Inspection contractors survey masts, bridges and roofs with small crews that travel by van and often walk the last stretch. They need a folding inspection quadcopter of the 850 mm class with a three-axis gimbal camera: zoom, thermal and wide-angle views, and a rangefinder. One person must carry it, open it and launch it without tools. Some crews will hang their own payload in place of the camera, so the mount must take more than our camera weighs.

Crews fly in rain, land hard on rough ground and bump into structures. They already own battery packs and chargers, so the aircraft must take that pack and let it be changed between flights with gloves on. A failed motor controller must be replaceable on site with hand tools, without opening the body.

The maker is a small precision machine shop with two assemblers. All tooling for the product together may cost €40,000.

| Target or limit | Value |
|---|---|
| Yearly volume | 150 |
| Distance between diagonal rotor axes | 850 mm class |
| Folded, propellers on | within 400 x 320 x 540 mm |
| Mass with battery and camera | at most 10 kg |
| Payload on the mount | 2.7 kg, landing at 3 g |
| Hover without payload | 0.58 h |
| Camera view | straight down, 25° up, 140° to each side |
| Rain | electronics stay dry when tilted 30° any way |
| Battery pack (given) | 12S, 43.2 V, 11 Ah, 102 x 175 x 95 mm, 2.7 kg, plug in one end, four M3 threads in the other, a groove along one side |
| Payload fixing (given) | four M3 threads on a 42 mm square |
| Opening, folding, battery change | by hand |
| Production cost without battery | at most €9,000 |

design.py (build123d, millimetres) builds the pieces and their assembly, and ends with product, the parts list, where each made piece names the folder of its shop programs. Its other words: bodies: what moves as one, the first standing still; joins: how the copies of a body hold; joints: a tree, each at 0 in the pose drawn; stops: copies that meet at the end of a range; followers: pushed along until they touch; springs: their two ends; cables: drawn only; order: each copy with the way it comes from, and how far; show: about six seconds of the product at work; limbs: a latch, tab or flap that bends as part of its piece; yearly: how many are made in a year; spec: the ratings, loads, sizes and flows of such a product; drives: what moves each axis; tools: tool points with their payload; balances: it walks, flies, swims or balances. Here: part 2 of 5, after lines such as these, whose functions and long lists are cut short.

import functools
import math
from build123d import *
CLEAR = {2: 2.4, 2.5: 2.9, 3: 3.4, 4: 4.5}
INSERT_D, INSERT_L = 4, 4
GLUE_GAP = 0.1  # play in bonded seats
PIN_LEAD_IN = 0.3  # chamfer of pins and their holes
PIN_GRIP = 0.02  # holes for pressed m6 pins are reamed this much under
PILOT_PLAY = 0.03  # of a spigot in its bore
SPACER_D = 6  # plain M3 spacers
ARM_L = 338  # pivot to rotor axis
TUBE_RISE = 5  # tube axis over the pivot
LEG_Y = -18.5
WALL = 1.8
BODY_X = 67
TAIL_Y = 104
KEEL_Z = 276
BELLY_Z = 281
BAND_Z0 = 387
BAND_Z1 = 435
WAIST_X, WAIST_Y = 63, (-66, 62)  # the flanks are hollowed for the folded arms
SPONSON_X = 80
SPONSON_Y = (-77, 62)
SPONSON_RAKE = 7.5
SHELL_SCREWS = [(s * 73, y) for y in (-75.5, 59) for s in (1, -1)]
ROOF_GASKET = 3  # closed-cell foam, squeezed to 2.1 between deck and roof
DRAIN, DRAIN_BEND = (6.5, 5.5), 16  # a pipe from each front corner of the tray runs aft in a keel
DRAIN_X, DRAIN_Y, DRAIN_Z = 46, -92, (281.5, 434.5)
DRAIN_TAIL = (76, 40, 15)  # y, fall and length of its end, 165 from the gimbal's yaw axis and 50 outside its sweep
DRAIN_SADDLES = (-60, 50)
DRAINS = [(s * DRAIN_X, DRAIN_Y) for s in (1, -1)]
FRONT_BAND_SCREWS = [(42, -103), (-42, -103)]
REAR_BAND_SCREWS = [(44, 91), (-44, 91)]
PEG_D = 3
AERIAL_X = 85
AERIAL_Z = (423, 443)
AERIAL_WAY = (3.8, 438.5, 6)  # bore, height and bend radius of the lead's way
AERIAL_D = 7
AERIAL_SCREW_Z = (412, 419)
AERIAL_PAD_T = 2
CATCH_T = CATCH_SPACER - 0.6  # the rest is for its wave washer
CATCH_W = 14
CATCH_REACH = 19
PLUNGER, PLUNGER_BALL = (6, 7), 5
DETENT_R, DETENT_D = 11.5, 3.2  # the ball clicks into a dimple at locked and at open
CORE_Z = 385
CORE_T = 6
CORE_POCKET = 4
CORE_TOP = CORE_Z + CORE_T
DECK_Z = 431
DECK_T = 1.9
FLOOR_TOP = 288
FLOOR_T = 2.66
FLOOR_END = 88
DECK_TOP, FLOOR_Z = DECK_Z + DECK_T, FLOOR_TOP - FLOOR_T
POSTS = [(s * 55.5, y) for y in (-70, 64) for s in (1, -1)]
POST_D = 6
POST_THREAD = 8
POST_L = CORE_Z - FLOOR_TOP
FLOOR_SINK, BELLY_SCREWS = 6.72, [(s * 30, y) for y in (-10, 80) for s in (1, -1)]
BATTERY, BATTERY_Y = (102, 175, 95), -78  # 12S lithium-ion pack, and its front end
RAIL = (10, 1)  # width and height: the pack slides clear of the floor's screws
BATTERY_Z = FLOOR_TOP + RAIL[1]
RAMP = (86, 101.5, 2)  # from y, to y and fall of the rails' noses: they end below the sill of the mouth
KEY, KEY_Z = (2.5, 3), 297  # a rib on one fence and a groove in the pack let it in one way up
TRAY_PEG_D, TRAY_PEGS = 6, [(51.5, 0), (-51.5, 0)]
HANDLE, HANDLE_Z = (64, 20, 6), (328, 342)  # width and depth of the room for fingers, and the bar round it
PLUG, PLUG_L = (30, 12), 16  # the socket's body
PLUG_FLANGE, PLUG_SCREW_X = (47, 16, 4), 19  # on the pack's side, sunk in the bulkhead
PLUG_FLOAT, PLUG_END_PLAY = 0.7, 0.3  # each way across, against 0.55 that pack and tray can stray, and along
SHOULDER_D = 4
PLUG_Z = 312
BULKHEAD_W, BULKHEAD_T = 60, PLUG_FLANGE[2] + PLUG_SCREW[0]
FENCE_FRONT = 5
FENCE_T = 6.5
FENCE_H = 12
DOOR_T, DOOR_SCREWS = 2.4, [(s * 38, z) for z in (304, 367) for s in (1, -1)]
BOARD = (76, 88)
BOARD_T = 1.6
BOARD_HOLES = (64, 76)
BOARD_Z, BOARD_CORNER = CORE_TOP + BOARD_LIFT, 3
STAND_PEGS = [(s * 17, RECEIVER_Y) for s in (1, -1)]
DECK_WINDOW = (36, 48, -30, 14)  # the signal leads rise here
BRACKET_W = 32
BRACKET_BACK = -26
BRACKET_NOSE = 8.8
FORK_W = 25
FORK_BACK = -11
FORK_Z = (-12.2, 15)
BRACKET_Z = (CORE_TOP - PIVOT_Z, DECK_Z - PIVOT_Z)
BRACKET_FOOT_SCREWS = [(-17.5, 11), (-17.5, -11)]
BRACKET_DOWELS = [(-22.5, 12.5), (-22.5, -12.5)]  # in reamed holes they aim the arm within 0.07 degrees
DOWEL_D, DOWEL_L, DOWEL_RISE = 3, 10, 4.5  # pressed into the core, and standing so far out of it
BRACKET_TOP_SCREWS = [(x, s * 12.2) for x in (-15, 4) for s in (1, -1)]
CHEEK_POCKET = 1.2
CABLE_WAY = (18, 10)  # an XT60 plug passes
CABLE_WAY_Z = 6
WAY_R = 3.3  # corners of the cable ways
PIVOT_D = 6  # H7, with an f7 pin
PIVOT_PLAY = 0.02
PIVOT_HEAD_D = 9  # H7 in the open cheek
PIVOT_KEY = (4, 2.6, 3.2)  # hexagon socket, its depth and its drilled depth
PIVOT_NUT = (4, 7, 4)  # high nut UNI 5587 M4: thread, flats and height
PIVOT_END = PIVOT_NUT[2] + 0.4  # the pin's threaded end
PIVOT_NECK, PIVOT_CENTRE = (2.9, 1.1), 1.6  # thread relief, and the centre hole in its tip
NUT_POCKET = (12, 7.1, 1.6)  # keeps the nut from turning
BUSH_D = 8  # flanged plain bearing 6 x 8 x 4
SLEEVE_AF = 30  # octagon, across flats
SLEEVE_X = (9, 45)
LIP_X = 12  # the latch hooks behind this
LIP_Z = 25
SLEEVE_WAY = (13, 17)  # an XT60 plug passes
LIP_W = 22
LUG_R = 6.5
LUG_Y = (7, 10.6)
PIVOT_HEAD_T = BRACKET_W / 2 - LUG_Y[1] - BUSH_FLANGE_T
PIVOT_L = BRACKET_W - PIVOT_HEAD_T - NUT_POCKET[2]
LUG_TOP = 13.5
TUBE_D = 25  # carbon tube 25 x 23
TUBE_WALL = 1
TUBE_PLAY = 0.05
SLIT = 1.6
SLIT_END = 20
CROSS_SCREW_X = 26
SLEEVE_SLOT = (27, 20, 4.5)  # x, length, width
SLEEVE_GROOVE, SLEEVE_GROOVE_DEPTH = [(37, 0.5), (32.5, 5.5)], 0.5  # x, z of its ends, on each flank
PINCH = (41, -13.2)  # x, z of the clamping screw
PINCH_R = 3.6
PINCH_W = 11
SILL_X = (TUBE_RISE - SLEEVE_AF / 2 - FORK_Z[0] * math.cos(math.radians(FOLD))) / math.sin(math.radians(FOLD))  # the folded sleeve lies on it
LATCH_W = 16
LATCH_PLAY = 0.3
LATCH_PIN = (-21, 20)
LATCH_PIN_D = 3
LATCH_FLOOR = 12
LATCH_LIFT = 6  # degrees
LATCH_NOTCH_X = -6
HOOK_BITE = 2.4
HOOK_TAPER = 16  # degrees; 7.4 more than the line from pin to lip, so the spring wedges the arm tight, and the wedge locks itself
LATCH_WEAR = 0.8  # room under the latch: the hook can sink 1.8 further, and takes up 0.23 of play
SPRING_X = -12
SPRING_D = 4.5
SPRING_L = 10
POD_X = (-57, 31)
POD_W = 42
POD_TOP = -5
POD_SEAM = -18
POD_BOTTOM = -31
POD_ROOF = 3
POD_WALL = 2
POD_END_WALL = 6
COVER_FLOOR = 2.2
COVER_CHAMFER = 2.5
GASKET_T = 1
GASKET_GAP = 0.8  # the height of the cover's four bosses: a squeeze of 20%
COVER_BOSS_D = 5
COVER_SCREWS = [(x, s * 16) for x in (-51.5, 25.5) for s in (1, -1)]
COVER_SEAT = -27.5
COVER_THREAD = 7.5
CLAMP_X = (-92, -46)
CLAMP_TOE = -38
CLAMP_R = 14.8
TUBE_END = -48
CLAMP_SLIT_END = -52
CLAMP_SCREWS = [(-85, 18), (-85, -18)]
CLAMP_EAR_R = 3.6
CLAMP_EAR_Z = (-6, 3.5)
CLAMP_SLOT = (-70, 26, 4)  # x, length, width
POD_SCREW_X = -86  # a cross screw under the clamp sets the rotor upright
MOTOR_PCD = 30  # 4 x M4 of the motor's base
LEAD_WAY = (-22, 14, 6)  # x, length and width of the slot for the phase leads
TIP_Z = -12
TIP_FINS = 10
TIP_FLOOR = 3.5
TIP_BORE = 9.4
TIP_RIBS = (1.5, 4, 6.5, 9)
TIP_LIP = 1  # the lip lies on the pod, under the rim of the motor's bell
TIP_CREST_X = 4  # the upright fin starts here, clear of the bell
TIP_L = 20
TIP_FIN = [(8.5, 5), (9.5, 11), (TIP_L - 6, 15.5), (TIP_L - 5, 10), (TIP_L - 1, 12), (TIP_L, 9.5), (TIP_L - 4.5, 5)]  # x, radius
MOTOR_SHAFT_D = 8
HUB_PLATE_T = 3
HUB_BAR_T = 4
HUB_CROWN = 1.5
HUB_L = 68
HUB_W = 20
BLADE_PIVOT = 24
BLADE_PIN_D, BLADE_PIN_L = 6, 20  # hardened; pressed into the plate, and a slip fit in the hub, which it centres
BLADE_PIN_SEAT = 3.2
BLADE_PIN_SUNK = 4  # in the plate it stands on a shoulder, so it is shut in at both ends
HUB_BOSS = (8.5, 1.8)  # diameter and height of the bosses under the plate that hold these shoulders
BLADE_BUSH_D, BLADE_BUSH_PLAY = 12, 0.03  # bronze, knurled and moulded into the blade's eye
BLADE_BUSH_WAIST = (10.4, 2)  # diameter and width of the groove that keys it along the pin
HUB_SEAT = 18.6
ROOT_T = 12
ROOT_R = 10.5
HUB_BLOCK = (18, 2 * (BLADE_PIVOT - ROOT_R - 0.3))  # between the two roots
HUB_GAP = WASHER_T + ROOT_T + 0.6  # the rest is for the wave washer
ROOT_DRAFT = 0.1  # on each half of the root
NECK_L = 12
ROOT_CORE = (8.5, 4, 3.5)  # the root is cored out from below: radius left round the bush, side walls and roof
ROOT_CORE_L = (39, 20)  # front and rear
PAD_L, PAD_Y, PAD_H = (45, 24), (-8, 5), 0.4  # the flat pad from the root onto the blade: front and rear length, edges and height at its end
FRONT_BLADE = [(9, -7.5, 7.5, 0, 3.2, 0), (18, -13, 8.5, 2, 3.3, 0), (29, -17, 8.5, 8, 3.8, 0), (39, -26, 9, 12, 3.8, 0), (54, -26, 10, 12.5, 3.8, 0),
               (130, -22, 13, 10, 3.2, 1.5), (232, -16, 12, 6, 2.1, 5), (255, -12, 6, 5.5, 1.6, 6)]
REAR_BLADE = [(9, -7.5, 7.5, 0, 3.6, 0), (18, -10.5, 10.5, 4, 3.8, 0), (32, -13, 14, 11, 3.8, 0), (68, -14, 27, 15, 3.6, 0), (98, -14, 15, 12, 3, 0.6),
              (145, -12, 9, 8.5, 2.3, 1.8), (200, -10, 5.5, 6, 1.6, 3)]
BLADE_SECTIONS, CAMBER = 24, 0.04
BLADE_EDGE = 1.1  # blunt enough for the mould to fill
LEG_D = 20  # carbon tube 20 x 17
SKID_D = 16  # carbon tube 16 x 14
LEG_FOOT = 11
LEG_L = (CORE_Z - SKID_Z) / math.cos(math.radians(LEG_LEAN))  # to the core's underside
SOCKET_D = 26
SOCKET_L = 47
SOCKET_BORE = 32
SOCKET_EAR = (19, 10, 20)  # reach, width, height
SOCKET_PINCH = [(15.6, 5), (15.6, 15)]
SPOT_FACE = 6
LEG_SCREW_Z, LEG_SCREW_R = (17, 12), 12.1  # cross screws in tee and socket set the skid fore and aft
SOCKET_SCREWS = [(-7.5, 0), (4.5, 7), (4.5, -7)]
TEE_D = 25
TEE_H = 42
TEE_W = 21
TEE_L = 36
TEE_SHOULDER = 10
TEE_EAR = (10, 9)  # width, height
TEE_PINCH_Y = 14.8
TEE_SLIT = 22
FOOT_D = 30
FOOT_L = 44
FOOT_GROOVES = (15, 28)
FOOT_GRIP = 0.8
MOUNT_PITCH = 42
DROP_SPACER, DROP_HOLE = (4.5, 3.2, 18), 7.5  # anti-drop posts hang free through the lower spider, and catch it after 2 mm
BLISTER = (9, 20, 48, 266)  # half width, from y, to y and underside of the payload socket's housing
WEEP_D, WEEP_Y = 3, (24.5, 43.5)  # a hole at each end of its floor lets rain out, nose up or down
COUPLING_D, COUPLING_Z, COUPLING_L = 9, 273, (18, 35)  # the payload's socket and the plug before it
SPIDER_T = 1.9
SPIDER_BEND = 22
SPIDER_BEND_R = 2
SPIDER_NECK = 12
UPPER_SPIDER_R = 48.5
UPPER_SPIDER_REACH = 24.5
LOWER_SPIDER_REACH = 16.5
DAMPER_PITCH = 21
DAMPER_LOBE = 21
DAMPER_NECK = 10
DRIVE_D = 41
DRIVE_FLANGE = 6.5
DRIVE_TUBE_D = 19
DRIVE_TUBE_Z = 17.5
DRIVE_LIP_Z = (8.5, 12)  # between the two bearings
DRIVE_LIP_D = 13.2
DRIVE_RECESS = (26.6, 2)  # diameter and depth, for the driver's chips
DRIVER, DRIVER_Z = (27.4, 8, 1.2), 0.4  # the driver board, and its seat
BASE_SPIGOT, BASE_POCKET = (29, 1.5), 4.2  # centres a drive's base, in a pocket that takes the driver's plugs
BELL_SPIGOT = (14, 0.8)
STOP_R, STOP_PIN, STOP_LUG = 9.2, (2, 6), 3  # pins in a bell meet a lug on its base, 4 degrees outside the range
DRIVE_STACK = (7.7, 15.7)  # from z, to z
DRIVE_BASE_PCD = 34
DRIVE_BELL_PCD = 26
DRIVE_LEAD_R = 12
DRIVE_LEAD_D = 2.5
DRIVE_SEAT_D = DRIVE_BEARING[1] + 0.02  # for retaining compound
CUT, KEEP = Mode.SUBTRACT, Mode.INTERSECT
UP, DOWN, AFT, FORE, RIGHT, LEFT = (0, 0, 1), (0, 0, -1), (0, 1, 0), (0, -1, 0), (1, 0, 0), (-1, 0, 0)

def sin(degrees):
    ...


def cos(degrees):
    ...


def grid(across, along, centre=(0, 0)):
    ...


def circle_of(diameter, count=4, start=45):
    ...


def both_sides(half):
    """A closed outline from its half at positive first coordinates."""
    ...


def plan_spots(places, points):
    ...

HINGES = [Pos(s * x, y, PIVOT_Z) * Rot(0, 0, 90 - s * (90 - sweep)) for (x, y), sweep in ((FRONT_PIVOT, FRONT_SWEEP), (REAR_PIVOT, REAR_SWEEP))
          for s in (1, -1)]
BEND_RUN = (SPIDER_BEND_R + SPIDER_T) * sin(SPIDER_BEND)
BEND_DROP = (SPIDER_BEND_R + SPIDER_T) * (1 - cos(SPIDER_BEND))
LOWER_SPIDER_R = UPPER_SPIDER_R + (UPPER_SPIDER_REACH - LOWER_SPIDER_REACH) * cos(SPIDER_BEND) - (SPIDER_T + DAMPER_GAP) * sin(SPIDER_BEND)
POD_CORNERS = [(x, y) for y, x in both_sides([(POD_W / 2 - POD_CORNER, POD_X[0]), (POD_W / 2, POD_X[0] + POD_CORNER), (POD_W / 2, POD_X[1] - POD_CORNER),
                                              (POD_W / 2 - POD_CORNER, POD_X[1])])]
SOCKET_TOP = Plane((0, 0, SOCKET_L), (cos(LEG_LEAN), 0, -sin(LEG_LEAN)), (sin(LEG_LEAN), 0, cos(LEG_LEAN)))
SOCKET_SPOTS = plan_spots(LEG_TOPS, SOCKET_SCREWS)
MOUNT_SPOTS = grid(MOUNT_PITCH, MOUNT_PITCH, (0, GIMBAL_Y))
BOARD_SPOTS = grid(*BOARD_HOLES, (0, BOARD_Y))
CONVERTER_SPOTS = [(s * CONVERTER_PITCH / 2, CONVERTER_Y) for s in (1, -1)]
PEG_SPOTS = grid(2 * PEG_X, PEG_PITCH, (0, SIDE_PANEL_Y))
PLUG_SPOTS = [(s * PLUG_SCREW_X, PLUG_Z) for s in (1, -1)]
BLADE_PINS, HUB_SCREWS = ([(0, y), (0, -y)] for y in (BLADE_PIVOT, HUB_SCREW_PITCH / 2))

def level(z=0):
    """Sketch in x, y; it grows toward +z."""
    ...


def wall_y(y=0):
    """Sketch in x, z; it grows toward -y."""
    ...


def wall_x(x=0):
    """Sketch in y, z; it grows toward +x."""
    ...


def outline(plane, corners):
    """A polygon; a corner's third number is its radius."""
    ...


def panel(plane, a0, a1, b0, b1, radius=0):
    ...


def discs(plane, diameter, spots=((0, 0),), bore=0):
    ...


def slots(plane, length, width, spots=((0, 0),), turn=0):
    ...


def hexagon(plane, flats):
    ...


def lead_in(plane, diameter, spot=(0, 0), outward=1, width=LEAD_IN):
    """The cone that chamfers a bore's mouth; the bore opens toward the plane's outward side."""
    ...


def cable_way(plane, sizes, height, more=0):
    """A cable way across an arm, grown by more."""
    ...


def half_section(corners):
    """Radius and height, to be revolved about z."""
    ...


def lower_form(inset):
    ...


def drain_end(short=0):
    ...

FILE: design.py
def make_lower_shell():
    half, y0, y1, under = BLISTER
    with BuildPart() as shell:
        add(lower_form(0))
        add(lower_form(WALL), mode=CUT)
        for s in (1, -1):  # spurs under the front cheeks
            cheek = [(BODY_X - 1, SPONSON_Y[0] - SPONSON_RAKE), (SPONSON_X, SPONSON_Y[0]), (SPONSON_X, -73), (BODY_X - 1, -67)]
            tip = [(BODY_X - 1, -73), (BODY_X + 0.5, -72), (BODY_X + 0.5, -70), (BODY_X - 1, -69)]
            loft([outline(level(z), [(s * x, y) for x, y in corners]) for z, corners in ((BAND_Z0, cheek), (BAND_Z0 - 9, cheek), (BAND_Z0 - 25, tip))],
                 ruled=True)
        extrude(discs(level(BELLY_Z + 1), 9, BELLY_SCREWS), FLOOR_Z - BELLY_Z - 1)
        extrude(discs(level(BELLY_Z), INSERT_D, BELLY_SCREWS), FLOOR_Z - BELLY_Z, mode=CUT)
        extrude(panel(level(CORE_Z - 3), -SPONSON_X, SPONSON_X, WAIST_Y[0] - 1.2, WAIST_Y[1] - 1), 6, mode=CUT)  # the core's ears
        extrude(panel(wall_x(0), LEG_Y - SOCKET_D / 2 - 1, LEG_Y + SOCKET_D / 2 + 1, CORE_Z - SOCKET_L - 3, BAND_Z1, 8), BODY_X, both=True, mode=CUT)
        extrude(panel(wall_y(TAIL_Y + 1), -BATTERY[0] / 2 - 1, BATTERY[0] / 2 + 1, FLOOR_TOP - 0.6, BAND_Z1), 6, mode=CUT)  # battery mouth
        extrude(discs(level(KEEL_Z), 6.8, POSTS), FLOOR_Z - KEEL_Z + 1, mode=CUT)
        extrude(discs(level(KEEL_Z), 7.5, MOUNT_SPOTS), FLOOR_Z - KEEL_Z, mode=CUT)
        extrude(panel(level(under), -half, half, y0, y1, 2), BELLY_Z + 1 - under)
        extrude(panel(level(under + WALL), WALL - half, half - WALL, y0 + WALL, y1 - WALL), FLOOR_Z - under, mode=CUT)
        extrude(discs(wall_y(y0), COUPLING_D + 0.1, [(0, COUPLING_Z)]), -WALL, mode=CUT)
        extrude(discs(level(under), WEEP_D, [(0, y) for y in WEEP_Y]), WALL, mode=CUT)
        for x, _ in DRAINS:  # saddles of the drain pipes, and their way out, which also drains the keel
            for y in DRAIN_SADDLES:
                extrude(panel(level(KEEL_Z + 1), x - 5, x + 5, y - 6, y + 6), DRAIN_Z[0] - KEEL_Z - 1)
                extrude(discs(wall_y(y), DRAIN[0] + GLUE_GAP, [(x, DRAIN_Z[0])]), 6, both=True, mode=CUT)
            extrude(panel(level(KEEL_Z), x - DRAIN[0] / 2 - 0.3, x + DRAIN[0] / 2 + 0.3, DRAIN_TAIL[0] - 3, drain_end()[0] + 2.6, 1), WALL + 0.5, mode=CUT)
    return shell.part


def make_battery_door():
    # Stays on the pack as its handle
    half, pack_end, (width, depth, bar), (z0, z1) = BATTERY[0] / 2 + 0.7, BATTERY_Y + BATTERY[1], HANDLE, HANDLE_Z
    with BuildPart() as door:
        extrude(panel(wall_y(TAIL_Y), -half, half, FLOOR_TOP - 0.3, CORE_Z + 1.6, 1), DOOR_T)
        extrude(discs(wall_y(TAIL_Y), 10, DOOR_SCREWS), TAIL_Y - pack_end)
        for x, _ in DOOR_SCREWS[:2]:  # ribs from screw to screw, behind the handle
            extrude(panel(wall_y(TAIL_Y), x - 3, x + 3, DOOR_SCREWS[0][1], DOOR_SCREWS[-1][1]), TAIL_Y - pack_end)
        extrude(outline(level(z0), both_sides([(width / 2 + bar, TAIL_Y - 1), (width / 2 + bar, TAIL_Y + depth + bar, 4 + bar)])), z1 - z0)
        extrude(outline(level(z0), both_sides([(width / 2, TAIL_Y), (width / 2, TAIL_Y + depth, 4)])), z1 - z0, mode=CUT)
        extrude(discs(wall_y(TAIL_Y), CLEAR[3], DOOR_SCREWS), TAIL_Y - pack_end, mode=CUT)
        extrude(discs(wall_y(TAIL_Y), 6.4, DOOR_SCREWS), 2, mode=CUT)
    return door.part


def make_battery_catch():
    # A quarter-turn button over the battery door, with a ball plunger in its tail
    with BuildPart() as catch:
        extrude(slots(level(), 2 * CATCH_REACH, CATCH_W, turn=90), CATCH_T)
        chamfer(catch.edges().group_by(Axis.Z)[0], 1)  # rides up on the door and pushes the pack home
        extrude(slots(level(CATCH_T), CATCH_REACH - 8, 3, [(0, -CATCH_REACH / 2 - 3)], 90), 4)
        extrude(discs(level(CATCH_T), PLUNGER[0] + 3, [(0, DETENT_R)]), 4)
        extrude(discs(level(), PLUNGER[0] + GLUE_GAP, [(0, DETENT_R)]), PLUNGER[1] + 0.6, mode=CUT)
        extrude(discs(level(), SPACER_D + 0.4), CATCH_T, mode=CUT)
    return catch.part


def plug_panel(y, sizes, more=0):
    """An outline about the battery plug's axis, grown by more."""
    half, high = (size / 2 + more for size in sizes)
    return panel(wall_y(y), -half, half, PLUG_Z - high, PLUG_Z + high, 2 + max(more, 0))


def make_battery_tray():
    # A fence that guides the pack onto its socket
    inner, front, (ramp, nose, fall) = BATTERY[0] / 2 + 0.25, BATTERY_Y - FENCE_FRONT, RAMP
    (width, height, thick), top = PLUG_FLANGE, PLUG_Z + 14
    with BuildPart() as tray:
        extrude(panel(level(FLOOR_TOP), -inner - FENCE_T, inner + FENCE_T, front, 92, 4), FENCE_H)
        extrude(discs(level(FLOOR_TOP), POST_D + 4.4, POSTS), FENCE_H)
        extrude(discs(level(FLOOR_TOP), POST_D + 0.6, POSTS), FENCE_H, mode=CUT)
        add([lead_in(level(FLOOR_TOP + FENCE_H), POST_D + 0.6, spot, width=0.8) for spot in POSTS], mode=CUT)
        extrude(discs(level(FLOOR_TOP), TRAY_PEG_D - 0.3, TRAY_PEGS), 0.4 - FLOOR_T)
        extrude(panel(wall_y(BATTERY_Y), -BULKHEAD_W / 2, BULKHEAD_W / 2, FLOOR_TOP, top), BULKHEAD_T)
        extrude(outline(wall_y(BATTERY_Y), both_sides([(inner, FLOOR_TOP), (inner, FLOOR_TOP + FENCE_H), (BULKHEAD_W / 2, top)])), FENCE_FRONT)  # its gussets
        extrude(outline(level(BATTERY_Z), both_sides([(inner, BATTERY_Y), (inner, 87), (inner + 1.5, 92)])), 60, mode=CUT)
        extrude(panel(level(FLOOR_TOP), RAIL[0] - inner, inner - RAIL[0], BATTERY_Y, TAIL_Y), RAIL[1], mode=CUT)
        for s in (1, -1):  # the rails' noses, behind the floor's end
            extrude(panel(level(FLOOR_TOP), s * (inner - RAIL[0]), s * (inner + 3), FLOOR_END + 0.3, nose), -FLOOR_T)
        extrude(outline(wall_x(0), [(ramp, BATTERY_Z), (nose, BATTERY_Z), (nose, BATTERY_Z - fall)]), inner + 1.5, both=True, mode=CUT)
        extrude(outline(level(KEY_Z - KEY[1] / 2), [(inner, BATTERY_Y), (inner, ramp), (inner - KEY[0], ramp - 2), (inner - KEY[0], BATTERY_Y)]), KEY[1])
        extrude(panel(wall_y(BATTERY_Y), -PLUG[0] / 2 - PLUG_FLOAT, PLUG[0] / 2 + PLUG_FLOAT, PLUG_Z - PLUG[1] / 2 - PLUG_FLOAT, top), BULKHEAD_T,
                mode=CUT)  # open above, for the socket's leads
        extrude(plug_panel(BATTERY_Y, (width, height), PLUG_FLOAT), thick + PLUG_END_PLAY, mode=CUT)
        extrude(discs(wall_y(BATTERY_Y), SHOULDER_D + 2 * PLUG_FLOAT, PLUG_SPOTS), BULKHEAD_T, mode=CUT)
    return tray.part


def make_aerial_mount():
    """x outward from the band's face."""
    reach, (z0, z1), (way, way_z, bend) = AERIAL_X - BODY_X, AERIAL_Z, AERIAL_WAY
    with BuildPart() as mount:
        extrude(discs(level(z0), AERIAL_D + 4, [(reach, 0)]), z1 - z0)
        fillet(mount.edges().group_by(Axis.Z)[-1], 2)
        extrude(panel(wall_x(0), -5, 5, AERIAL_SCREW_Z[0] - 4, z1 - 3, 2), AERIAL_PAD_T)
        extrude(discs(wall_x(0), 7, [(0, way_z)]), reach)
        extrude(outline(wall_y(0), [(1, z1 - 6), (reach, z1 - 6), (reach, z0 + 4), (1, z0 + 4)]), 1.2, both=True)
        extrude(discs(level(z0), AERIAL_D + GLUE_GAP, [(reach, 0)]), way_z - bend - z0, mode=CUT)
        extrude(discs(wall_x(0), way, [(0, way_z)]), reach - bend, mode=CUT)
        revolve(discs(wall_x(reach - bend), way, [(0, way_z)]), Axis((reach - bend, 0, way_z - bend), AFT), 90, mode=CUT)
        extrude(discs(wall_x(0), CLEAR[2], [(0, z) for z in AERIAL_SCREW_Z]), AERIAL_PAD_T, mode=CUT)
    return mount.part


# ---- Frame
def hinge_spot(arm, x, y, radius):
    return (*plan_spots([HINGES[arm]], [(x, y)])[0], radius)


def make_core():
    ear, half = SILL_X - 1, BRACKET_W / 2
    rim = [(47, -110, 6), (62, -95, 6), hinge_spot(0, ear, -25, 6), hinge_spot(0, ear, half + 2, 3.5), (86, -32, 3), (86, 4, 6),
           hinge_spot(2, ear, -half, 1.5), hinge_spot(2, ear, 31, 4), (62, 85, 6), (53, 99, 6)]
    with BuildPart() as core:
        extrude(outline(level(CORE_Z), both_sides(rim)), CORE_T)
        for x, y0, y1 in ((33, -104, -53), (40, -43, 23), (40, 33, 56)):
            extrude(panel(level(CORE_Z), -x, x, y0, y1, 7), CORE_T, mode=CUT)
        for s in (1, -1):
            extrude(panel(level(CORE_TOP), s * 37, s * 49.5, -96, -62, 3.5), -CORE_POCKET, mode=CUT)
            extrude(panel(level(CORE_TOP), s * 33, s * 49.5, 61, 84, 3.5), -CORE_POCKET, mode=CUT)
            extrude(outline(level(CORE_TOP), [(s * x, y, 3.5) for x, y in ((44, -34), (54, -28), (54, -6), (77, -2), (77, 12), (58, 26), (58, 50), (44, 56))]),
                    -CORE_POCKET, mode=CUT)
        extrude(panel(level(CORE_Z), -20, 20, 62, 92, 7), CORE_T, mode=CUT)
        extrude(discs(level(CORE_Z), DRAIN[0] + 4, DRAINS), CORE_T, mode=CUT)
        extrude(discs(level(CORE_Z), CLEAR[4], plan_spots(HINGES, BRACKET_FOOT_SCREWS)), CORE_T, mode=CUT)
        extrude(discs(level(CORE_Z), DOWEL_D - PIN_GRIP, plan_spots(HINGES, BRACKET_DOWELS)), CORE_T, mode=CUT)
        add([lead_in(level(CORE_TOP), DOWEL_D, spot, width=PIN_LEAD_IN) for spot in plan_spots(HINGES, BRACKET_DOWELS)], mode=CUT)
        extrude(discs(level(CORE_Z), CLEAR[3], POSTS + SOCKET_SPOTS), CORE_T, mode=CUT)
        extrude(discs(level(CORE_Z), 3, BOARD_SPOTS + CONVERTER_SPOTS + FRONT_BAND_SCREWS + REAR_BAND_SCREWS), CORE_T, mode=CUT)  # M3
        extrude(discs(level(CORE_Z), PEG_D + 0.1, PEG_SPOTS), CORE_T, mode=CUT)
    return core.part


def make_deck():
    half, notch, front = BRACKET_W / 2, LATCH_W / 2 + 0.6, SLEEVE_X[0] - 0.4

    def fork(arm):
        return [hinge_spot(arm, x, y, r) for x, y, r in ((front, -half, 1), (front, -notch, 0.5), (LATCH_NOTCH_X, -notch, 1.6), (LATCH_NOTCH_X, notch, 1.6),
            (front, notch, 0.5), (front, half, 1))]

    tongue = [(DRAIN_X - 7, -83, 3), (DRAIN_X - 7, DRAIN_Y - 7, 6), (DRAIN_X + 7, DRAIN_Y - 7, 6), (DRAIN_X + 7, -83, 3)]
    rim = [*tongue, (BODY_X + 0.5, -83, 3), (SPONSON_X, -77.5, 2), *fork(0), (86, -38.5, 1.6), (86, 4, 6), *fork(2),
           (SPONSON_X, 51, 2), (SPONSON_X, SPONSON_Y[1], 2), (BODY_X + 0.5, 68, 3)]
    with BuildPart() as deck:
        extrude(outline(level(DECK_Z), both_sides(rim)), DECK_T)
        for s in (1, -1):
            extrude(panel(level(DECK_Z), s * DECK_WINDOW[0], s * DECK_WINDOW[1], *DECK_WINDOW[2:], 5), DECK_T, mode=CUT)
        extrude(discs(level(DECK_Z), CLEAR[3], plan_spots(HINGES, BRACKET_TOP_SCREWS) + SHELL_SCREWS), DECK_T, mode=CUT)
        extrude(discs(level(DECK_Z), PEG_D + 0.1, PEG_SPOTS + STAND_PEGS), DECK_T, mode=CUT)
        extrude(discs(level(DECK_Z), DRAIN[0] + 0.3, DRAINS), DECK_T, mode=CUT)  # steadies the drain pipes
    return deck.part


def make_roof_gasket():
    """The right-hand one; turned over, it fits the left. It passes behind the front latch and inside the roof's feet."""
    near, far = LATCH_NOTCH_X - 2.5, LATCH_NOTCH_X - 5.6
    rim = [(67.4, -83.5), (69.2, -82.4), hinge_spot(0, near, -9.5, 0), hinge_spot(0, near, 9.5, 0), (SPONSON_X, -44), (SPONSON_X, 55), (69.2, 55),
           (69.2, 67.3), (67.4, 68.5), (65.7, 68.5), (65.7, 51.5), (77.5, 51.5), (77.5, -39), hinge_spot(0, far, 10.5, 0), hinge_spot(0, far, -9.5, 0),
           (65.7, -83.5)]
    with BuildPart() as gasket:
        extrude(outline(level(), rim), ROOF_GASKET)
    return gasket.part


def make_floor():
    notch = [(DRAIN_X - 5, -89, 3), (DRAIN_X - 5, -80, 3), (DRAIN_X + 6, -80, 4)]  # round the drain pipe's bend
    with BuildPart() as floor:
        extrude(outline(level(FLOOR_Z), both_sides([(13, -87, 3), (13, -98, 2), (29, -98, 4), *notch, (58.6, -75, 4), (58.6, 72, 4), (53, FLOOR_END, 4)])), FLOOR_T)
        for y0, y1 in ((-38, -18), (-2, 32), (40, 72)):
            extrude(panel(level(FLOOR_Z), -38, 38, y0, y1, 8), FLOOR_T, mode=CUT)
        extrude(discs(level(FLOOR_Z), CLEAR[3], POSTS), FLOOR_T, mode=CUT)
        extrude(discs(level(FLOOR_Z), TRAY_PEG_D, TRAY_PEGS), FLOOR_T, mode=CUT)
        with Locations(*[(x, y, FLOOR_TOP) for x, y in BELLY_SCREWS + MOUNT_SPOTS]):
            CounterSinkHole(CLEAR[3] / 2, FLOOR_SINK / 2, FLOOR_T, 90)
    return floor.part


def make_post():
    with BuildPart() as post:
        extrude(discs(level(), POST_D), POST_L)
        chamfer(post.edges().filter_by(GeomType.CIRCLE), 0.3)
        extrude(discs(level(), 3), POST_THREAD, mode=CUT)  # M3
        extrude(discs(level(POST_L), 3), -POST_THREAD, mode=CUT)
    return post.part


def make_power_board():
    with BuildPart() as board:
        extrude(panel(level(), -BOARD[0] / 2, BOARD[0] / 2, -BOARD[1] / 2, BOARD[1] / 2, BOARD_CORNER), BOARD_T)
        extrude(discs(level(), 3.2, grid(*BOARD_HOLES)), BOARD_T, mode=CUT)
    return board.part


# ---- Landing gear
def eared(plane, diameter, x0, x1, y0, y1):
    """A round boss with ears or an arm blended into it."""
    with BuildSketch(plane) as sketch:
        Circle(diameter / 2)
        with Locations(((x0 + x1) / 2, (y0 + y1) / 2)):
            Rectangle(x1 - x0, y1 - y0)
        fillet([v for v in sketch.vertices() if abs(math.hypot(v.X, v.Y) - diameter / 2) < 0.01 and min(abs(v.X), abs(v.Y)) > 1], 3.3)
    return sketch.sketch


def make_leg_socket():
    """z along the leg from the socket's mouth, x outward."""
    reach, width, height = SOCKET_EAR
    with BuildPart() as socket:
        extrude(discs(level(), SOCKET_D), SOCKET_L + 4)
        extrude(eared(level(), SOCKET_D, 0, reach, -width / 2, width / 2), height)
        split(bisect_by=SOCKET_TOP, keep=Keep.BOTTOM)
        extrude(discs(level(), LEG_D + TUBE_PLAY), SOCKET_BORE, mode=CUT)
        add(lead_in(level(), LEG_D + TUBE_PLAY, outward=-1), mode=CUT)
        extrude(slots(wall_x(0), 2 * (height + 6), SLIT, turn=90), reach, mode=CUT)
        extrude(discs(wall_y(-width / 2), SPOT_FACE, SOCKET_PINCH), 5, mode=CUT)
        extrude(discs(wall_y(0), CLEAR[3], SOCKET_PINCH), width / 2, mode=CUT)
        extrude(discs(wall_y(0), 3, SOCKET_PINCH), -width / 2, mode=CUT)  # M3
        extrude(discs(SOCKET_TOP, 3, SOCKET_SCREWS), -8, mode=CUT)  # M3
        extrude(discs(wall_y(-LEG_SCREW_R), SPOT_FACE, [(0, LEG_SCREW_Z[1])]), 5, mode=CUT)
        extrude(discs(wall_y(0), 2.5, [(0, LEG_SCREW_Z[1])]), SOCKET_D, mode=CUT)  # M2.5
    return socket.part


def make_tee():
    """z along the leg from the skid's axis."""
    ear_w, ear_h = TEE_EAR
    pinch = [(s * TEE_PINCH_Y, TEE_H - ear_h / 2) for s in (1, -1)]
    with BuildPart() as tee:
        extrude(discs(wall_y(0), TEE_W), TEE_L / 2, both=True)
        extrude(panel(level(), -TEE_W / 2, TEE_W / 2, -TEE_L / 2, TEE_L / 2), TEE_SHOULDER)
        extrude(eared(level(TEE_SHOULDER), TEE_D, -ear_w / 2, ear_w / 2, -TEE_L / 2, TEE_L / 2), TEE_H - TEE_SHOULDER)
        for s in (1, -1):  # hollows under the ears
            extrude(panel(wall_x(0), s * (TEE_PINCH_Y - 0.5), s * TEE_L, TEE_SHOULDER + 1, TEE_H - ear_h, 3.3), ear_w, both=True, mode=CUT)
        extrude(discs(wall_x(ear_w / 2), SPOT_FACE, pinch), 5, mode=CUT)
        extrude(discs(wall_y(0), SKID_D + GLUE_GAP), TEE_L, both=True, mode=CUT)
        extrude(discs(level(LEG_FOOT), LEG_D + TUBE_PLAY), TEE_H, mode=CUT)
        add([lead_in(level(TEE_H), LEG_D + TUBE_PLAY), lead_in(wall_y(-TEE_L / 2), SKID_D + GLUE_GAP)], mode=CUT)
        extrude(slots(wall_y(0), 2 * TEE_SLIT, SLIT, [(0, TEE_H)], 90), TEE_L, both=True, mode=CUT)
        extrude(discs(wall_x(0), CLEAR[3], pinch), ear_w / 2, mode=CUT)
        extrude(discs(wall_x(0), 3, pinch), -ear_w / 2, mode=CUT)  # M3
        extrude(discs(wall_x(LEG_SCREW_R), SPOT_FACE, [(0, LEG_SCREW_Z[0])]), 5, mode=CUT)
        extrude(discs(wall_x(0), 2.5, [(0, LEG_SCREW_Z[0])]), TEE_D, mode=CUT)  # M2.5
    return tee.part


def make_leg():
    """z along the leg from the skid's axis."""
    mouth = LEG_L - SOCKET_L
    with BuildPart() as tube:
        extrude(discs(level(LEG_FOOT), LEG_D, bore=LEG_D - 3), mouth + SOCKET_BORE - LEG_FOOT)
        extrude(discs(wall_x(0), 2.6, [(0, LEG_SCREW_Z[0])]), LEG_D, mode=CUT)
        extrude(discs(wall_y(0), 2.6, [(0, mouth + LEG_SCREW_Z[1])]), LEG_D, mode=CUT)
    return tube.part

def make_foot():
    r, bore = FOOT_D / 2, (SKID_D - FOOT_GRIP) / 2
    grooves = [p for z in FOOT_GROOVES for p in ((r, z - 1.6, 0.8), (r - 1.6, z - 0.7), (r - 1.6, z + 0.7), (r, z + 1.6, 0.8))]
    with BuildPart() as foot:
        revolve(half_section([(bore, 0), (r, 0, 3), *grooves, (r, FOOT_L, 3), (bore, FOOT_L)]), Axis.Z)
    return foot.part


# ---- Arm hinge
def hinge_bracket(mirrored):
    """The pin goes in by the open cheek, at +y, and its nut lies captive in the other."""
    (z0, z1), half, stop = BRACKET_Z, BRACKET_W / 2, SLEEVE_X[0]
    cheek = [(BRACKET_BACK, z0), (SILL_X, z0), (SILL_X, -BRACKET_NOSE, 3.3), (BRACKET_NOSE, -BRACKET_NOSE, 8.5), (BRACKET_NOSE, FORK_Z[1] - 3),
             (stop, FORK_Z[1]), (stop, z1), (BRACKET_BACK, z1)]
    with BuildPart() as bracket:
        extrude(outline(wall_y(0), cheek), half, both=True)
        extrude(panel(wall_x(FORK_BACK), -FORK_W / 2, FORK_W / 2, *FORK_Z, 3.3), 30, mode=CUT)
        extrude(panel(level(LATCH_FLOOR), BRACKET_BACK, stop, -LATCH_W / 2 - LATCH_PLAY, LATCH_W / 2 + LATCH_PLAY), z1, mode=CUT)
        extrude(cable_way(wall_x(BRACKET_BACK), CABLE_WAY, CABLE_WAY_Z), 20, mode=CUT)
        for s in (1, -1):
            face = wall_y(s * half)
            extrude(outline(face, [(-13, 14, 1.7), (6, 14, 2.5), (6, 6.5, 1.7), (-3, 8, 3)]), s * CHEEK_POCKET, mode=CUT)
            extrude(slots(face, 15, 4, [(-11, 1)], 65), s * CHEEK_POCKET, mode=CUT)
            extrude(slots(face, 15, 4, [(-20, 4)], 65), s * CHEEK_POCKET, mode=CUT)
        extrude(discs(wall_y(0), PIVOT_D), half, both=True, mode=CUT)  # H7
        extrude(discs(wall_y(half), PIVOT_HEAD_D), half, mode=CUT)  # H7
        add(lead_in(wall_y(half), PIVOT_HEAD_D, outward=-1, width=PIN_LEAD_IN), mode=CUT)
        extrude(slots(wall_y(-half), *NUT_POCKET[:2], turn=90), -NUT_POCKET[2], mode=CUT)
        extrude(discs(wall_y(0), LATCH_PIN_D - PIN_GRIP, [LATCH_PIN]), half, both=True, mode=CUT)
        for s in (1, -1):
            add(lead_in(wall_y(s * half), LATCH_PIN_D, LATCH_PIN, -s, PIN_LEAD_IN), mode=CUT)
        extrude(discs(level(z0), 4, BRACKET_FOOT_SCREWS), 8, mode=CUT)  # M4
        extrude(discs(level(z0), DOWEL_D + PILOT_PLAY, BRACKET_DOWELS), DOWEL_RISE + 1.1, mode=CUT)
        add([lead_in(level(z0), DOWEL_D + PILOT_PLAY, spot, -1, PIN_LEAD_IN) for spot in BRACKET_DOWELS], mode=CUT)
        extrude(discs(level(z1), 3, BRACKET_TOP_SCREWS), -7, mode=CUT)  # M3
        if mirrored:
            mirror(about=Plane.XZ, mode=Mode.REPLACE)
    return bracket.part


def make_hinge_bracket():
    return hinge_bracket(mirrored=False)


def make_mirrored_bracket():
    return hinge_bracket(mirrored=True)


def radial(angle, height=0):
    """A plane through the tube's axis that faces up and to the side."""
    return Plane((0, 0, height), RIGHT, (0, sin(angle), cos(angle)))


def make_root_sleeve():
    (x0, x1), bottom, shoulder = SLEEVE_X, TUBE_RISE - SLEEVE_AF / 2, TUBE_RISE + SLEEVE_AF * cos(45) - LIP_W / 2
    with BuildPart() as sleeve:
        with BuildSketch(wall_x(x0)), Locations((0, TUBE_RISE)):
            RegularPolygon(SLEEVE_AF / 2, 8, major_radius=False, rotation=22.5)
        extrude(amount=x1 - x0)
        extrude(outline(wall_x(x0), both_sides([(LIP_W / 2 + 2.5, TUBE_RISE), (LIP_W / 2 + 2.5, shoulder - 2.5), (LIP_W / 2, shoulder, 5),
                                                (LIP_W / 2, LIP_Z, 2)])), LIP_X - x0)  # the latch hooks over this lip
        lug = [(x0, LUG_TOP), (-LUG_R, 3.5, 6), (-LUG_R, -LUG_R, 6), (3, -LUG_R, 6), (6, -3.5, 1.7), (x0, -3.5)]
        for s in (1, -1):
            extrude(outline(wall_y(s * LUG_Y[1]), lug), s * (LUG_Y[1] - LUG_Y[0]))
        extrude(outline(wall_y(0), [(PINCH[0] - 11, bottom + 1), (PINCH[0] - 11, bottom), (PINCH[0] - 7, bottom, 3.3),
                                    (PINCH[0] - PINCH_R + 0.5, PINCH[1] - PINCH_R, 3.2), (x1, PINCH[1] - PINCH_R, 3.2), (x1, bottom + 1)]), PINCH_W / 2,
                                    both=True)
        extrude(discs(wall_x(LIP_X), TUBE_D + TUBE_PLAY, [(0, TUBE_RISE)]), x1, mode=CUT)
        extrude(cable_way(wall_x(x0), SLEEVE_WAY, TUBE_RISE), x1, mode=CUT)
        extrude(discs(wall_y(0), BUSH_D), SLEEVE_AF, both=True, mode=CUT)  # H7
        add(lead_in(wall_x(x1), TUBE_D + TUBE_PLAY, (0, TUBE_RISE)), mode=CUT)
        add([lead_in(wall_y(s * LUG_Y[1]), BUSH_D, (0, 0), -s, PIN_LEAD_IN) for s in (1, -1)], mode=CUT)
        extrude(slots(level(0), 2 * (x1 - SLIT_END), SLIT, [(x1, 0)]), -20, mode=CUT)
        extrude(discs(wall_y(0), CLEAR[3], [PINCH]), PINCH_W / 2, mode=CUT)
        extrude(discs(wall_y(0), 3, [PINCH]), -PINCH_W / 2, mode=CUT)  # M3
        extrude(discs(wall_y(0), 2.5, [(CROSS_SCREW_X, TUBE_RISE)]), SLEEVE_AF, both=True, mode=CUT)  # M2.5
        for s in (1, -1):
            with BuildSketch(wall_y(s * SLEEVE_AF / 2)):
                SlotArc(Edge.make_line(*SLEEVE_GROOVE), SLIT)
            extrude(amount=s * SLEEVE_GROOVE_DEPTH, mode=CUT)
        for angle in (45, -45):
            extrude(slots(radial(angle, TUBE_RISE), *SLEEVE_SLOT[1:], [(SLEEVE_SLOT[0], 0)]), SLEEVE_AF, mode=CUT)
    return sleeve.part


def make_latch():
    (px, pz), tip, throat, belly = LATCH_PIN, LIP_Z - HOOK_BITE, LIP_Z + 3.8, LATCH_FLOOR + LATCH_WEAR
    hook, root = (LIP_X + (LIP_Z - z) * sin(HOOK_TAPER) / cos(HOOK_TAPER) for z in (tip, throat))
    rest = pz + (BRACKET_Z[1] - pz - (LATCH_NOTCH_X - px) * sin(LATCH_LIFT)) / cos(LATCH_LIFT)  # lifted, this shoulder meets the deck
    profile = [(px - 3.4, pz - 3.4, 3), (-16, belly, 2), (-6, belly, 3), (6.5, 21, 2), (7.5, throat, 1.7), (root, throat, 1.7), (hook, tip), (hook + 2, tip),
               (22, 27.5), (22, 28.5), (15.5, 33, 12), (10, 39.5, 0.6), (5, 34), (4, 31), (-3, rest, 2), (px + 4, rest, 4), (px, pz + 3.4, 3),
               (px - 3.4, pz + 3.4, 2)]
    with BuildPart() as latch:
        extrude(outline(wall_y(0), profile), LATCH_W / 2, both=True)
        extrude(discs(wall_y(0), LATCH_PIN_D + 0.03, [LATCH_PIN]), LATCH_W, both=True, mode=CUT)
        extrude(discs(level(BRACKET_Z[1] - SPRING_L), SPRING_D + 0.5, [(SPRING_X, 0)]), SPRING_L, mode=CUT)
        for s in (1, -1):  # finger hollows
            extrude(outline(wall_y(s * LATCH_W / 2), [(5.5, 30, 1.7), (17, 30, 1.7), (10, 37, 1.7)]), s * 1.5, mode=CUT)
    return latch.part


def make_pivot_pin():
    """Runs in the sleeve's bushes; its shoulder seats on the nut, and so sets the disc spring. z from under its head."""
    r, head, (neck, neck_l), (key, deep, drilled) = (PIVOT_D - PIVOT_PLAY) / 2, (PIVOT_HEAD_D - PIVOT_PLAY) / 2, PIVOT_NECK, PIVOT_KEY
    thread, start, tip = PIVOT_NUT[0] / 2, -PIVOT_L - neck_l, -PIVOT_L - PIVOT_END
    with BuildPart() as pin:
        revolve(half_section([(0, PIVOT_HEAD_T), (head - 0.3, PIVOT_HEAD_T), (head, PIVOT_HEAD_T - 0.3), (head, 0), (r, 0), (r, 0.3 - PIVOT_L),
                              (r - 0.3, -PIVOT_L), (neck / 2, -PIVOT_L), (neck / 2, start), (thread, start), (thread, tip + 0.4), (thread - 0.4, tip),
                              (PIVOT_CENTRE / 2, tip), (0, tip + PIVOT_CENTRE / 2)]), Axis.Z)
        extrude(hexagon(level(PIVOT_HEAD_T), key), -deep, mode=CUT)
        extrude(discs(level(PIVOT_HEAD_T), key), -drilled, mode=CUT)
    return pin.part


def make_arm_tube():
    with BuildPart() as tube:
        extrude(discs(wall_x(LIP_X), TUBE_D, bore=TUBE_D - 2 * TUBE_WALL), ARM_L + TUBE_END - LIP_X)
        extrude(discs(wall_y(0), 2.6, [(CROSS_SCREW_X, 0)]), TUBE_D, both=True, mode=CUT)
        extrude(discs(level(), 2.6, [(ARM_L + POD_SCREW_X, 0)]), -TUBE_D, mode=CUT)
    return tube.part


# ---- Motor pod
def pod_plan(z):
    return outline(level(z), POD_CORNERS)


def pod_room(z):
    """The controller's room, drawn in at the four screws."""
    x0, x1, half, waist = POD_X[0] + POD_WALL, POD_X[1] - POD_END_WALL, POD_W / 2 - POD_WALL, 11.5
    side = [(x0, waist, 3.3), (x0 + 8, waist, 3.3), (x0 + 8, half, 3.3), (x1 - 4.2, half, 3.3), (x1 - 4.2, waist + 1, 3.3), (x1, waist - 4, 3.3)]
    return outline(level(z), side + [(x, -y, r) for x, y, r in reversed(side)])


def make_pod():
    (x0, x1), tip, r = CLAMP_X, CLAMP_SCREWS[0][1] + CLAMP_EAR_R, CLAMP_EAR_R
    ear = [(CLAMP_R, -r - 3.3), (CLAMP_R, -r, 3.3), (tip, -r, 3.4), (tip, r, 3.4), (CLAMP_R, r, 3.3), (CLAMP_R, r + 3.3)]
    with BuildPart() as pod:
        with BuildSketch(wall_x(x0)):
            Circle(CLAMP_R)
            Polygon(*both_sides([(7, -CLAMP_R), (CLAMP_R, -7), (CLAMP_R, CLAMP_EAR_Z[1]), (CLAMP_R - 1, CLAMP_EAR_Z[1] + 1.8)]), align=None)
        extrude(amount=CLAMP_TOE - x0)
        extrude(outline(wall_y(0), [(x1, CLAMP_R + 1), (CLAMP_TOE, POD_TOP + 3), (CLAMP_TOE + 1, POD_TOP + 3), (CLAMP_TOE + 1, CLAMP_R + 1)]), POD_W, both=True,
                mode=CUT)
        extrude(pod_plan(POD_SEAM), POD_TOP - POD_SEAM)
        extrude(outline(level(CLAMP_EAR_Z[0]), [(CLAMP_SCREWS[0][0] + x, y, *r) for y, x, *r in both_sides(ear)]), CLAMP_EAR_Z[1] - CLAMP_EAR_Z[0])
        extrude(discs(wall_x(x0), TUBE_D + TUBE_PLAY), TUBE_END - x0, mode=CUT)
        add(lead_in(wall_x(x0), TUBE_D + TUBE_PLAY, outward=-1), mode=CUT)
        extrude(pod_room(POD_SEAM), POD_TOP - POD_ROOF - POD_SEAM, mode=CUT)
        extrude(panel(level(POD_SEAM), TUBE_END - 4, TUBE_END + 6, -9, 9, WAY_R), 1 - POD_SEAM, mode=CUT)  # the leads leave the tube here
        extrude(slots(wall_y(0), 2 * (CLAMP_SLIT_END - x0), SLIT, [(x0, 0)]), POD_W, both=True, mode=CUT)
        for angle in (45, 0, -45):
            extrude(slots(radial(angle), *CLAMP_SLOT[1:], [(CLAMP_SLOT[0], 0)]), POD_W, mode=CUT)
        extrude(discs(level(0), CLEAR[3], CLAMP_SCREWS), 10, mode=CUT)
        extrude(discs(level(0), 3, CLAMP_SCREWS), -10, mode=CUT)  # M3
        extrude(discs(level(0), 2.5, [(POD_SCREW_X, 0)]), -CLAMP_R, mode=CUT)  # M2.5
        extrude(discs(level(POD_TOP), CLEAR[4], circle_of(MOTOR_PCD)), -POD_ROOF, mode=CUT)
        extrude(discs(level(POD_TOP), 12), -POD_ROOF, mode=CUT)  # the motor's spigot
        extrude(slots(level(POD_TOP), *LEAD_WAY[1:], [(LEAD_WAY[0], 0)], 90), -POD_ROOF, mode=CUT)
        extrude(discs(level(POD_SEAM), 2.5, COVER_SCREWS), COVER_THREAD, mode=CUT)  # M2.5
        extrude(discs(wall_x(POD_X[1]), 3, [(0, TIP_Z)]), -POD_END_WALL, mode=CUT)  # M3
    return pod.part


def make_pod_cover():
    top = POD_SEAM - GASKET_GAP
    with BuildPart() as cover:
        extrude(pod_plan(POD_BOTTOM), top - POD_BOTTOM)
        extrude(discs(level(top), COVER_BOSS_D, COVER_SCREWS), GASKET_GAP)
        chamfer(cover.edges().group_by(Axis.Z)[0], COVER_CHAMFER)
        extrude(pod_room(POD_BOTTOM + COVER_FLOOR), 20, mode=CUT)
        for x, y in COVER_SCREWS:  # corner notches for the screw heads
            sx, sy = math.copysign(1, x), math.copysign(1, y)
            extrude(panel(level(POD_BOTTOM), x - 3.3 * sx, x + 12 * sx, y - 3.3 * sy, y + 12 * sy, 3.3), COVER_SEAT - POD_BOTTOM, mode=CUT)
        extrude(discs(level(POD_BOTTOM), CLEAR[2.5], COVER_SCREWS), 20, mode=CUT)
    return cover.part


def make_pod_gasket():
    with BuildPart() as gasket:
        extrude(pod_plan(0), GASKET_T)
        extrude(pod_room(0), GASKET_T, mode=CUT)
        extrude(discs(level(), COVER_BOSS_D + 0.3, COVER_SCREWS), GASKET_T, mode=CUT)
    return gasket.part


def tip_guard(finned):
    """A soft bumper; x from the pod's end face, about its screw."""
    lip, ribs = POD_TOP - TIP_Z, TIP_RIBS[:3] if finned else TIP_RIBS
    with BuildPart() as guard:
        extrude(panel(wall_x(0), -11, 11, -10, 6, 2), ribs[-1])
        for x in ribs:
            extrude(panel(wall_x(x), -12.5, 12.5, -11.5, 7, 2.5), 1.5)
        extrude(panel(wall_x(-2), -6, 6, lip, lip + TIP_LIP), 5)  # this lip lies on the pod and keeps it from turning
        extrude(panel(wall_x(0), -6, 6, 5, lip + TIP_LIP), 3)
        if finned:
            extrude(discs(wall_x(0), TIP_BORE + 3), TIP_L - 4)
            extrude(outline(wall_y(0), [(TIP_CREST_X, 5), (TIP_CREST_X, 13.8), (10, 16), (12.5, 5)]), 1.4, both=True)
            for k in range(TIP_FINS):
                extrude(Rot(360 / TIP_FINS * (k + 0.5), 0, 0) * outline(wall_y(0), TIP_FIN), 0.8, both=True)
        extrude(discs(wall_x(0), SPACER_D), TIP_FLOOR, mode=CUT)
        extrude(discs(wall_x(TIP_FLOOR), TIP_BORE), TIP_L, mode=CUT)
    return guard.part


def make_front_tip_guard():
    return tip_guard(finned=True)


def make_rear_tip_guard():
    return tip_guard(finned=False)


# ---- Propellers
def hub_plan(z, slim):
    with BuildSketch(level(z)) as sketch:
        if slim:
            SlotOverall(2 * (BLADE_PIVOT + 7.5), 15, rotation=90)
            RectangleRounded(*HUB_BLOCK, 1)
        else:
            Polygon(*both_sides([(5, -HUB_L / 2), (HUB_W / 2, 7 - HUB_L / 2), (HUB_W / 2, HUB_L / 2 - 7), (5, HUB_L / 2)]), align=None)
            fillet(sketch.vertices(), 4)
    return sketch.sketch


def hub_bar(slim):
    """Holds the upper ends of the blades' pins; z from the motor's seat."""
    under, (width, length) = HUB_PLATE_T + HUB_GAP, HUB_BLOCK
    crown = [(4.5, -BLADE_PIVOT), (4.5, BLADE_PIVOT)] if slim else [(3, -30, 2), (7.5, -21, 4), (7.5, 21, 4), (3, 30, 2)]
    with BuildPart() as bar:
        extrude(hub_plan(under, slim), HUB_BAR_T)
        with BuildSketch(level(under + HUB_BAR_T)) as top:
            add(outline(level(), both_sides(crown)))
            if slim:  # round bosses over the pins
                add(discs(level(), 14, BLADE_PINS))
                fillet([v for v in top.vertices() if abs(math.hypot(v.X, abs(v.Y) - BLADE_PIVOT) - 7) < 0.01 and abs(v.Y) < BLADE_PIVOT - 1], 3.3)
        extrude(amount=HUB_CROWN)
        extrude(panel(level(HUB_PLATE_T), -width / 2, width / 2, -length / 2, length / 2, 1), HUB_GAP)
        extrude(discs(level(under), BLADE_PIN_D + PILOT_PLAY, BLADE_PINS), BLADE_PIN_SEAT, mode=CUT)
        add([lead_in(level(under), BLADE_PIN_D + PILOT_PLAY, spot, -1, PIN_LEAD_IN) for spot in BLADE_PINS], mode=CUT)
        extrude(discs(level(), CLEAR[3], HUB_SCREWS), 20, mode=CUT)
        extrude(discs(level(HUB_SEAT), 6, HUB_SCREWS), 20, mode=CUT)
    return bar.part


def make_front_hub():
    return hub_bar(slim=False)


def make_rear_hub():
    return hub_bar(slim=True)


def make_hub_plate():
    with BuildPart() as plate:
        extrude(slots(level(), 2 * BLADE_PIVOT + 15, 15, turn=90), HUB_PLATE_T)
        extrude(discs(level(), HUB_BOSS[0], BLADE_PINS), -HUB_BOSS[1])
        extrude(discs(level(), CLEAR[3], HUB_SCREWS), HUB_PLATE_T, mode=CUT)
        extrude(discs(level(HUB_PLATE_T), BLADE_PIN_D - PIN_GRIP, BLADE_PINS), -BLADE_PIN_SUNK, mode=CUT)
        extrude(discs(level(), CLEAR[3], BLADE_PINS), -HUB_BOSS[1], mode=CUT)  # lets the air out, and a punch in
        add([lead_in(level(HUB_PLATE_T), BLADE_PIN_D, spot, width=PIN_LEAD_IN) for spot in BLADE_PINS], mode=CUT)
        extrude(discs(level(), MOTOR_SHAFT_D + 0.02), HUB_PLATE_T, mode=CUT)  # centres on the motor's shaft
    return plate.part


def row_at(rows, x):
    a, b = next(((a, b) for a, b in zip(rows, rows[1:]) if x <= b[0]), rows[-2:])
    return [u + (v - u) * (x - a[0]) / (b[0] - a[0]) for u, v in zip(a, b)]


def blade_rows(rear):
    """The blade's rows at even steps, blended at the given ones."""
    rows = REAR_BLADE if rear else FRONT_BLADE
    stations = [rows[0][0] + (rows[-1][0] - rows[0][0]) * k / (BLADE_SECTIONS - 1) for k in range(BLADE_SECTIONS)]
    return [rows[0], *([sum(column) / 3 for column in zip(*(row_at(rows, x + d) for d in (-5, 0, 5)))] for x in stations[1:-1]), rows[-1]]


def camber_line(row, y):
    """Height of the blade's middle surface at y."""
    _, lead, trail, pitch, _, rise = row
    s = (2 * y - lead - trail) / (trail - lead)
    return rise - y * math.tan(math.radians(pitch)) + CAMBER * min(pitch / 5, 1) * (trail - lead) * (1 - s * s)


def aerofoil(row):
    x, lead, trail, _, thick, _ = row
    points = []
    for turn in range(0, 360, 20):
        y = (lead + trail) / 2 - (trail - lead) / 2 * cos(turn)
        points.append((y, camber_line(row, y) + (thick - BLADE_EDGE) / 2 * sin(turn) * (1 + 0.3 * cos(turn)) + BLADE_EDGE / 2 * math.tanh(4 * sin(turn))))
    with BuildSketch(wall_x(x)) as sketch:
        make_face(Edge.make_spline([Vector(p) for p in points], periodic=True, parameters=list(range(len(points) + 1))))
    return sketch.sketch


def root_section(x, edges, middles, high, low):
    """Across a blade's root; it is widest at the middles, where the mould parts."""
    (y0, y1), (z0, z1) = edges, middles
    return outline(wall_x(x), [(y0, z0), (y0 + ROOT_DRAFT, z0 - low), (y1 - ROOT_DRAFT, z1 - low), (y1, z1), (y1 - ROOT_DRAFT, z1 + high),
                               (y0 + ROOT_DRAFT, z0 + high)])


def root_hollow(rear):
    """Its roof slopes down to the blade's underside."""
    (eye, wall, roof), tail = ROOT_CORE, ROOT_CORE_L[rear]
    half, top, row = ROOT_R - wall, ROOT_T / 2 - roof, row_at(blade_rows(rear), tail)
    with BuildPart() as hollow:
        with BuildSketch(level(top)) as sketch:
            add(outline(level(), [(0, -half), (NECK_L, -half), (tail, PAD_Y[0] + 3), (tail, PAD_Y[1] - 3), (NECK_L, half), (0, half)]))
            Circle(eye, mode=CUT)
            fillet(sketch.vertices(), 0.8)
        extrude(amount=-ROOT_T, taper=-1)
        extrude(outline(wall_y(0), [(NECK_L, top), (tail + 1, camber_line(row, sum(PAD_Y) / 2) - row[4] / 2), (tail + 1, top)]), ROOT_R, both=True, mode=CUT)
    return hollow.part


def bush_section(bore):
    r, half, (waist, width) = BLADE_BUSH_D / 2, ROOT_T / 2, BLADE_BUSH_WAIST
    return half_section([(bore / 2, -half), (r, -half), (r, -width / 2), (waist / 2, -width / 2), (waist / 2, width / 2), (r, width / 2), (r, half), (bore / 2, half)])


def make_blade_bush():
    """z from the middle of the root."""
    bore = BLADE_PIN_D + BLADE_BUSH_PLAY
    with BuildPart() as bush:
        revolve(bush_section(bore), Axis.Z)
        add(lead_in(level(-ROOT_T / 2), bore, outward=-1, width=PIN_LEAD_IN), mode=CUT)
    return bush.part


@functools.cache
def blade(rear, left):
    """x from the pivot to the tip. It turns clockwise, seen from above; its mirror image, for the rotors that turn the other way, is left."""
    rows, half, r = blade_rows(rear), ROOT_T / 2, ROOT_R
    end = row_at(rows, PAD_L[rear])
    with BuildPart() as wing:
        loft([aerofoil(row) for row in rows])
        revolve(half_section([(0, -half), (r - ROOT_DRAFT, -half), (r, 0), (r - ROOT_DRAFT, half), (0, half)]).rotate(Axis.Z, 90), Axis.Z, 180)
        loft([*(root_section(x, (-r, r), (0, 0), half, half) for x in (0, NECK_L)),
              root_section(end[0], PAD_Y, [camber_line(end, y) for y in PAD_Y], end[4] / 2 + PAD_H, 0.3)], ruled=True)
        revolve(bush_section(0), Axis.Z, mode=CUT)
        add(root_hollow(rear), mode=CUT)
        if left:
            mirror(about=Plane.XZ, mode=Mode.REPLACE)
    return wing.part


def make_front_blade_cw():
    return blade(False, False)


def make_front_blade_ccw():
    return blade(False, True)


def make_rear_blade_cw():
    return blade(True, False)


def make_rear_blade_ccw():
    return blade(True, True)


# ---- Gimbal
def spider_slope(start):
    """The upper face of a spider's arm along +x, from the end of its bend."""
    return Plane((start + BEND_RUN, 0, -BEND_DROP), (cos(SPIDER_BEND), 0, -sin(SPIDER_BEND)), (sin(SPIDER_BEND), 0, cos(SPIDER_BEND)))


def spider_lobe(plane, reach):
    with BuildSketch(plane) as sketch:
        Rectangle(reach, SPIDER_NECK, align=(Align.MIN, Align.CENTER))
        with Locations((reach, 0)):
            SlotOverall(DAMPER_PITCH + DAMPER_LOBE, DAMPER_LOBE, rotation=90)
        with Locations((reach, DAMPER_PITCH / 2), (reach, -DAMPER_PITCH / 2)):
            Circle(DAMPER_NECK / 2, mode=CUT)
        with Locations((reach - 7, 0)):
            Circle(1.5, mode=CUT)
    return sketch.sketch


def spider_centre(upper):
    """The flat middle, with its arms along x and y."""
    start, neck = (UPPER_SPIDER_R if upper else LOWER_SPIDER_R), SPIDER_NECK / 2
    with BuildSketch() as sketch:
        Rectangle(2 * start, SPIDER_NECK)
        Rectangle(SPIDER_NECK, 2 * start)
        RegularPolygon(start + neck - 2, 4)
        Rectangle(2 * start, 2 * start, mode=KEEP)
        with PolarLocations(30, 4, 45):
            SlotOverall(42, 6, rotation=90, mode=CUT)
        with Locations(*circle_of(MOUNT_PITCH * math.sqrt(2), start=0)):
            Circle((CLEAR[3] if upper else DROP_HOLE) / 2, mode=CUT)
        if upper:
            Circle(22, mode=CUT)
        else:
            Circle((BELL_SPIGOT[0] + 0.1) / 2, mode=CUT)
            with Locations(*circle_of(DRIVE_BELL_PCD, start=0)):
                Circle(CLEAR[2.5] / 2, mode=CUT)
    return sketch.sketch


def spider(upper):
    start, reach = (UPPER_SPIDER_R, UPPER_SPIDER_REACH) if upper else (LOWER_SPIDER_R, LOWER_SPIDER_REACH)
    with BuildPart() as arm:
        revolve(panel(wall_x(start), -SPIDER_NECK / 2, SPIDER_NECK / 2, -SPIDER_T, 0), Axis((start, 0, -SPIDER_T - SPIDER_BEND_R), AFT), SPIDER_BEND)
        extrude(spider_lobe(spider_slope(start), reach), -SPIDER_T)
    with BuildPart() as plate:
        extrude(spider_centre(upper), -SPIDER_T)
        with PolarLocations(0, 4):
            add(arm.part)
    return plate.part


def make_upper_spider():
    return spider(upper=True)


def make_lower_spider():
    return spider(upper=False)


def make_drive_base():
    # Carries the stator, the driver board, and a bearing on each side of a lip
    r, tube, seat, lip, board = DRIVE_D / 2, DRIVE_TUBE_D / 2, DRIVE_SEAT_D / 2, DRIVE_LIP_D / 2, (DRIVER[0] + GLUE_GAP) / 2
    recess, depth, spigot, under = DRIVE_RECESS[0] / 2, DRIVE_RECESS[1], BASE_SPIGOT[0] / 2, -BASE_SPIGOT[1]
    with BuildPart() as base:
        revolve(half_section([(board, under), (spigot - PIN_LEAD_IN, under), (spigot, under + PIN_LEAD_IN), (spigot, 0), (r - 0.4, 0), (r, 0.4),
                              (r, DRIVE_FLANGE), (tube + 1, DRIVE_FLANGE), (tube + 1, DRIVE_STACK[0]), (tube, DRIVE_STACK[0]), (tube, DRIVE_TUBE_Z),
                              (seat, DRIVE_TUBE_Z), (seat, DRIVE_LIP_Z[1]), (lip, DRIVE_LIP_Z[1]), (lip, DRIVE_LIP_Z[0]), (seat, DRIVE_LIP_Z[0]),
                              (seat, depth + 0.4), (seat + 0.4, depth), (recess, depth), (recess, DRIVER_Z), (board, DRIVER_Z)]), Axis.Z)
        with BuildSketch(level(DRIVE_STACK[1])):  # all but the stop lug
            Circle(tube + 1)
            Rectangle(r, STOP_LUG, align=(Align.MIN, Align.CENTER), mode=CUT)
        extrude(amount=DRIVE_TUBE_Z - DRIVE_STACK[1], mode=CUT)
        extrude(discs(level(), 2.5, circle_of(DRIVE_BASE_PCD)), DRIVE_FLANGE, mode=CUT)  # M2.5
        extrude(discs(level(depth), DRIVE_LEAD_D, [(DRIVE_LEAD_R, 0)]), DRIVE_FLANGE - depth, mode=CUT)  # stator leads
    return base.part


def stop_spots(angles):
    return [(STOP_R * cos(angle), STOP_R * sin(angle)) for angle in angles]
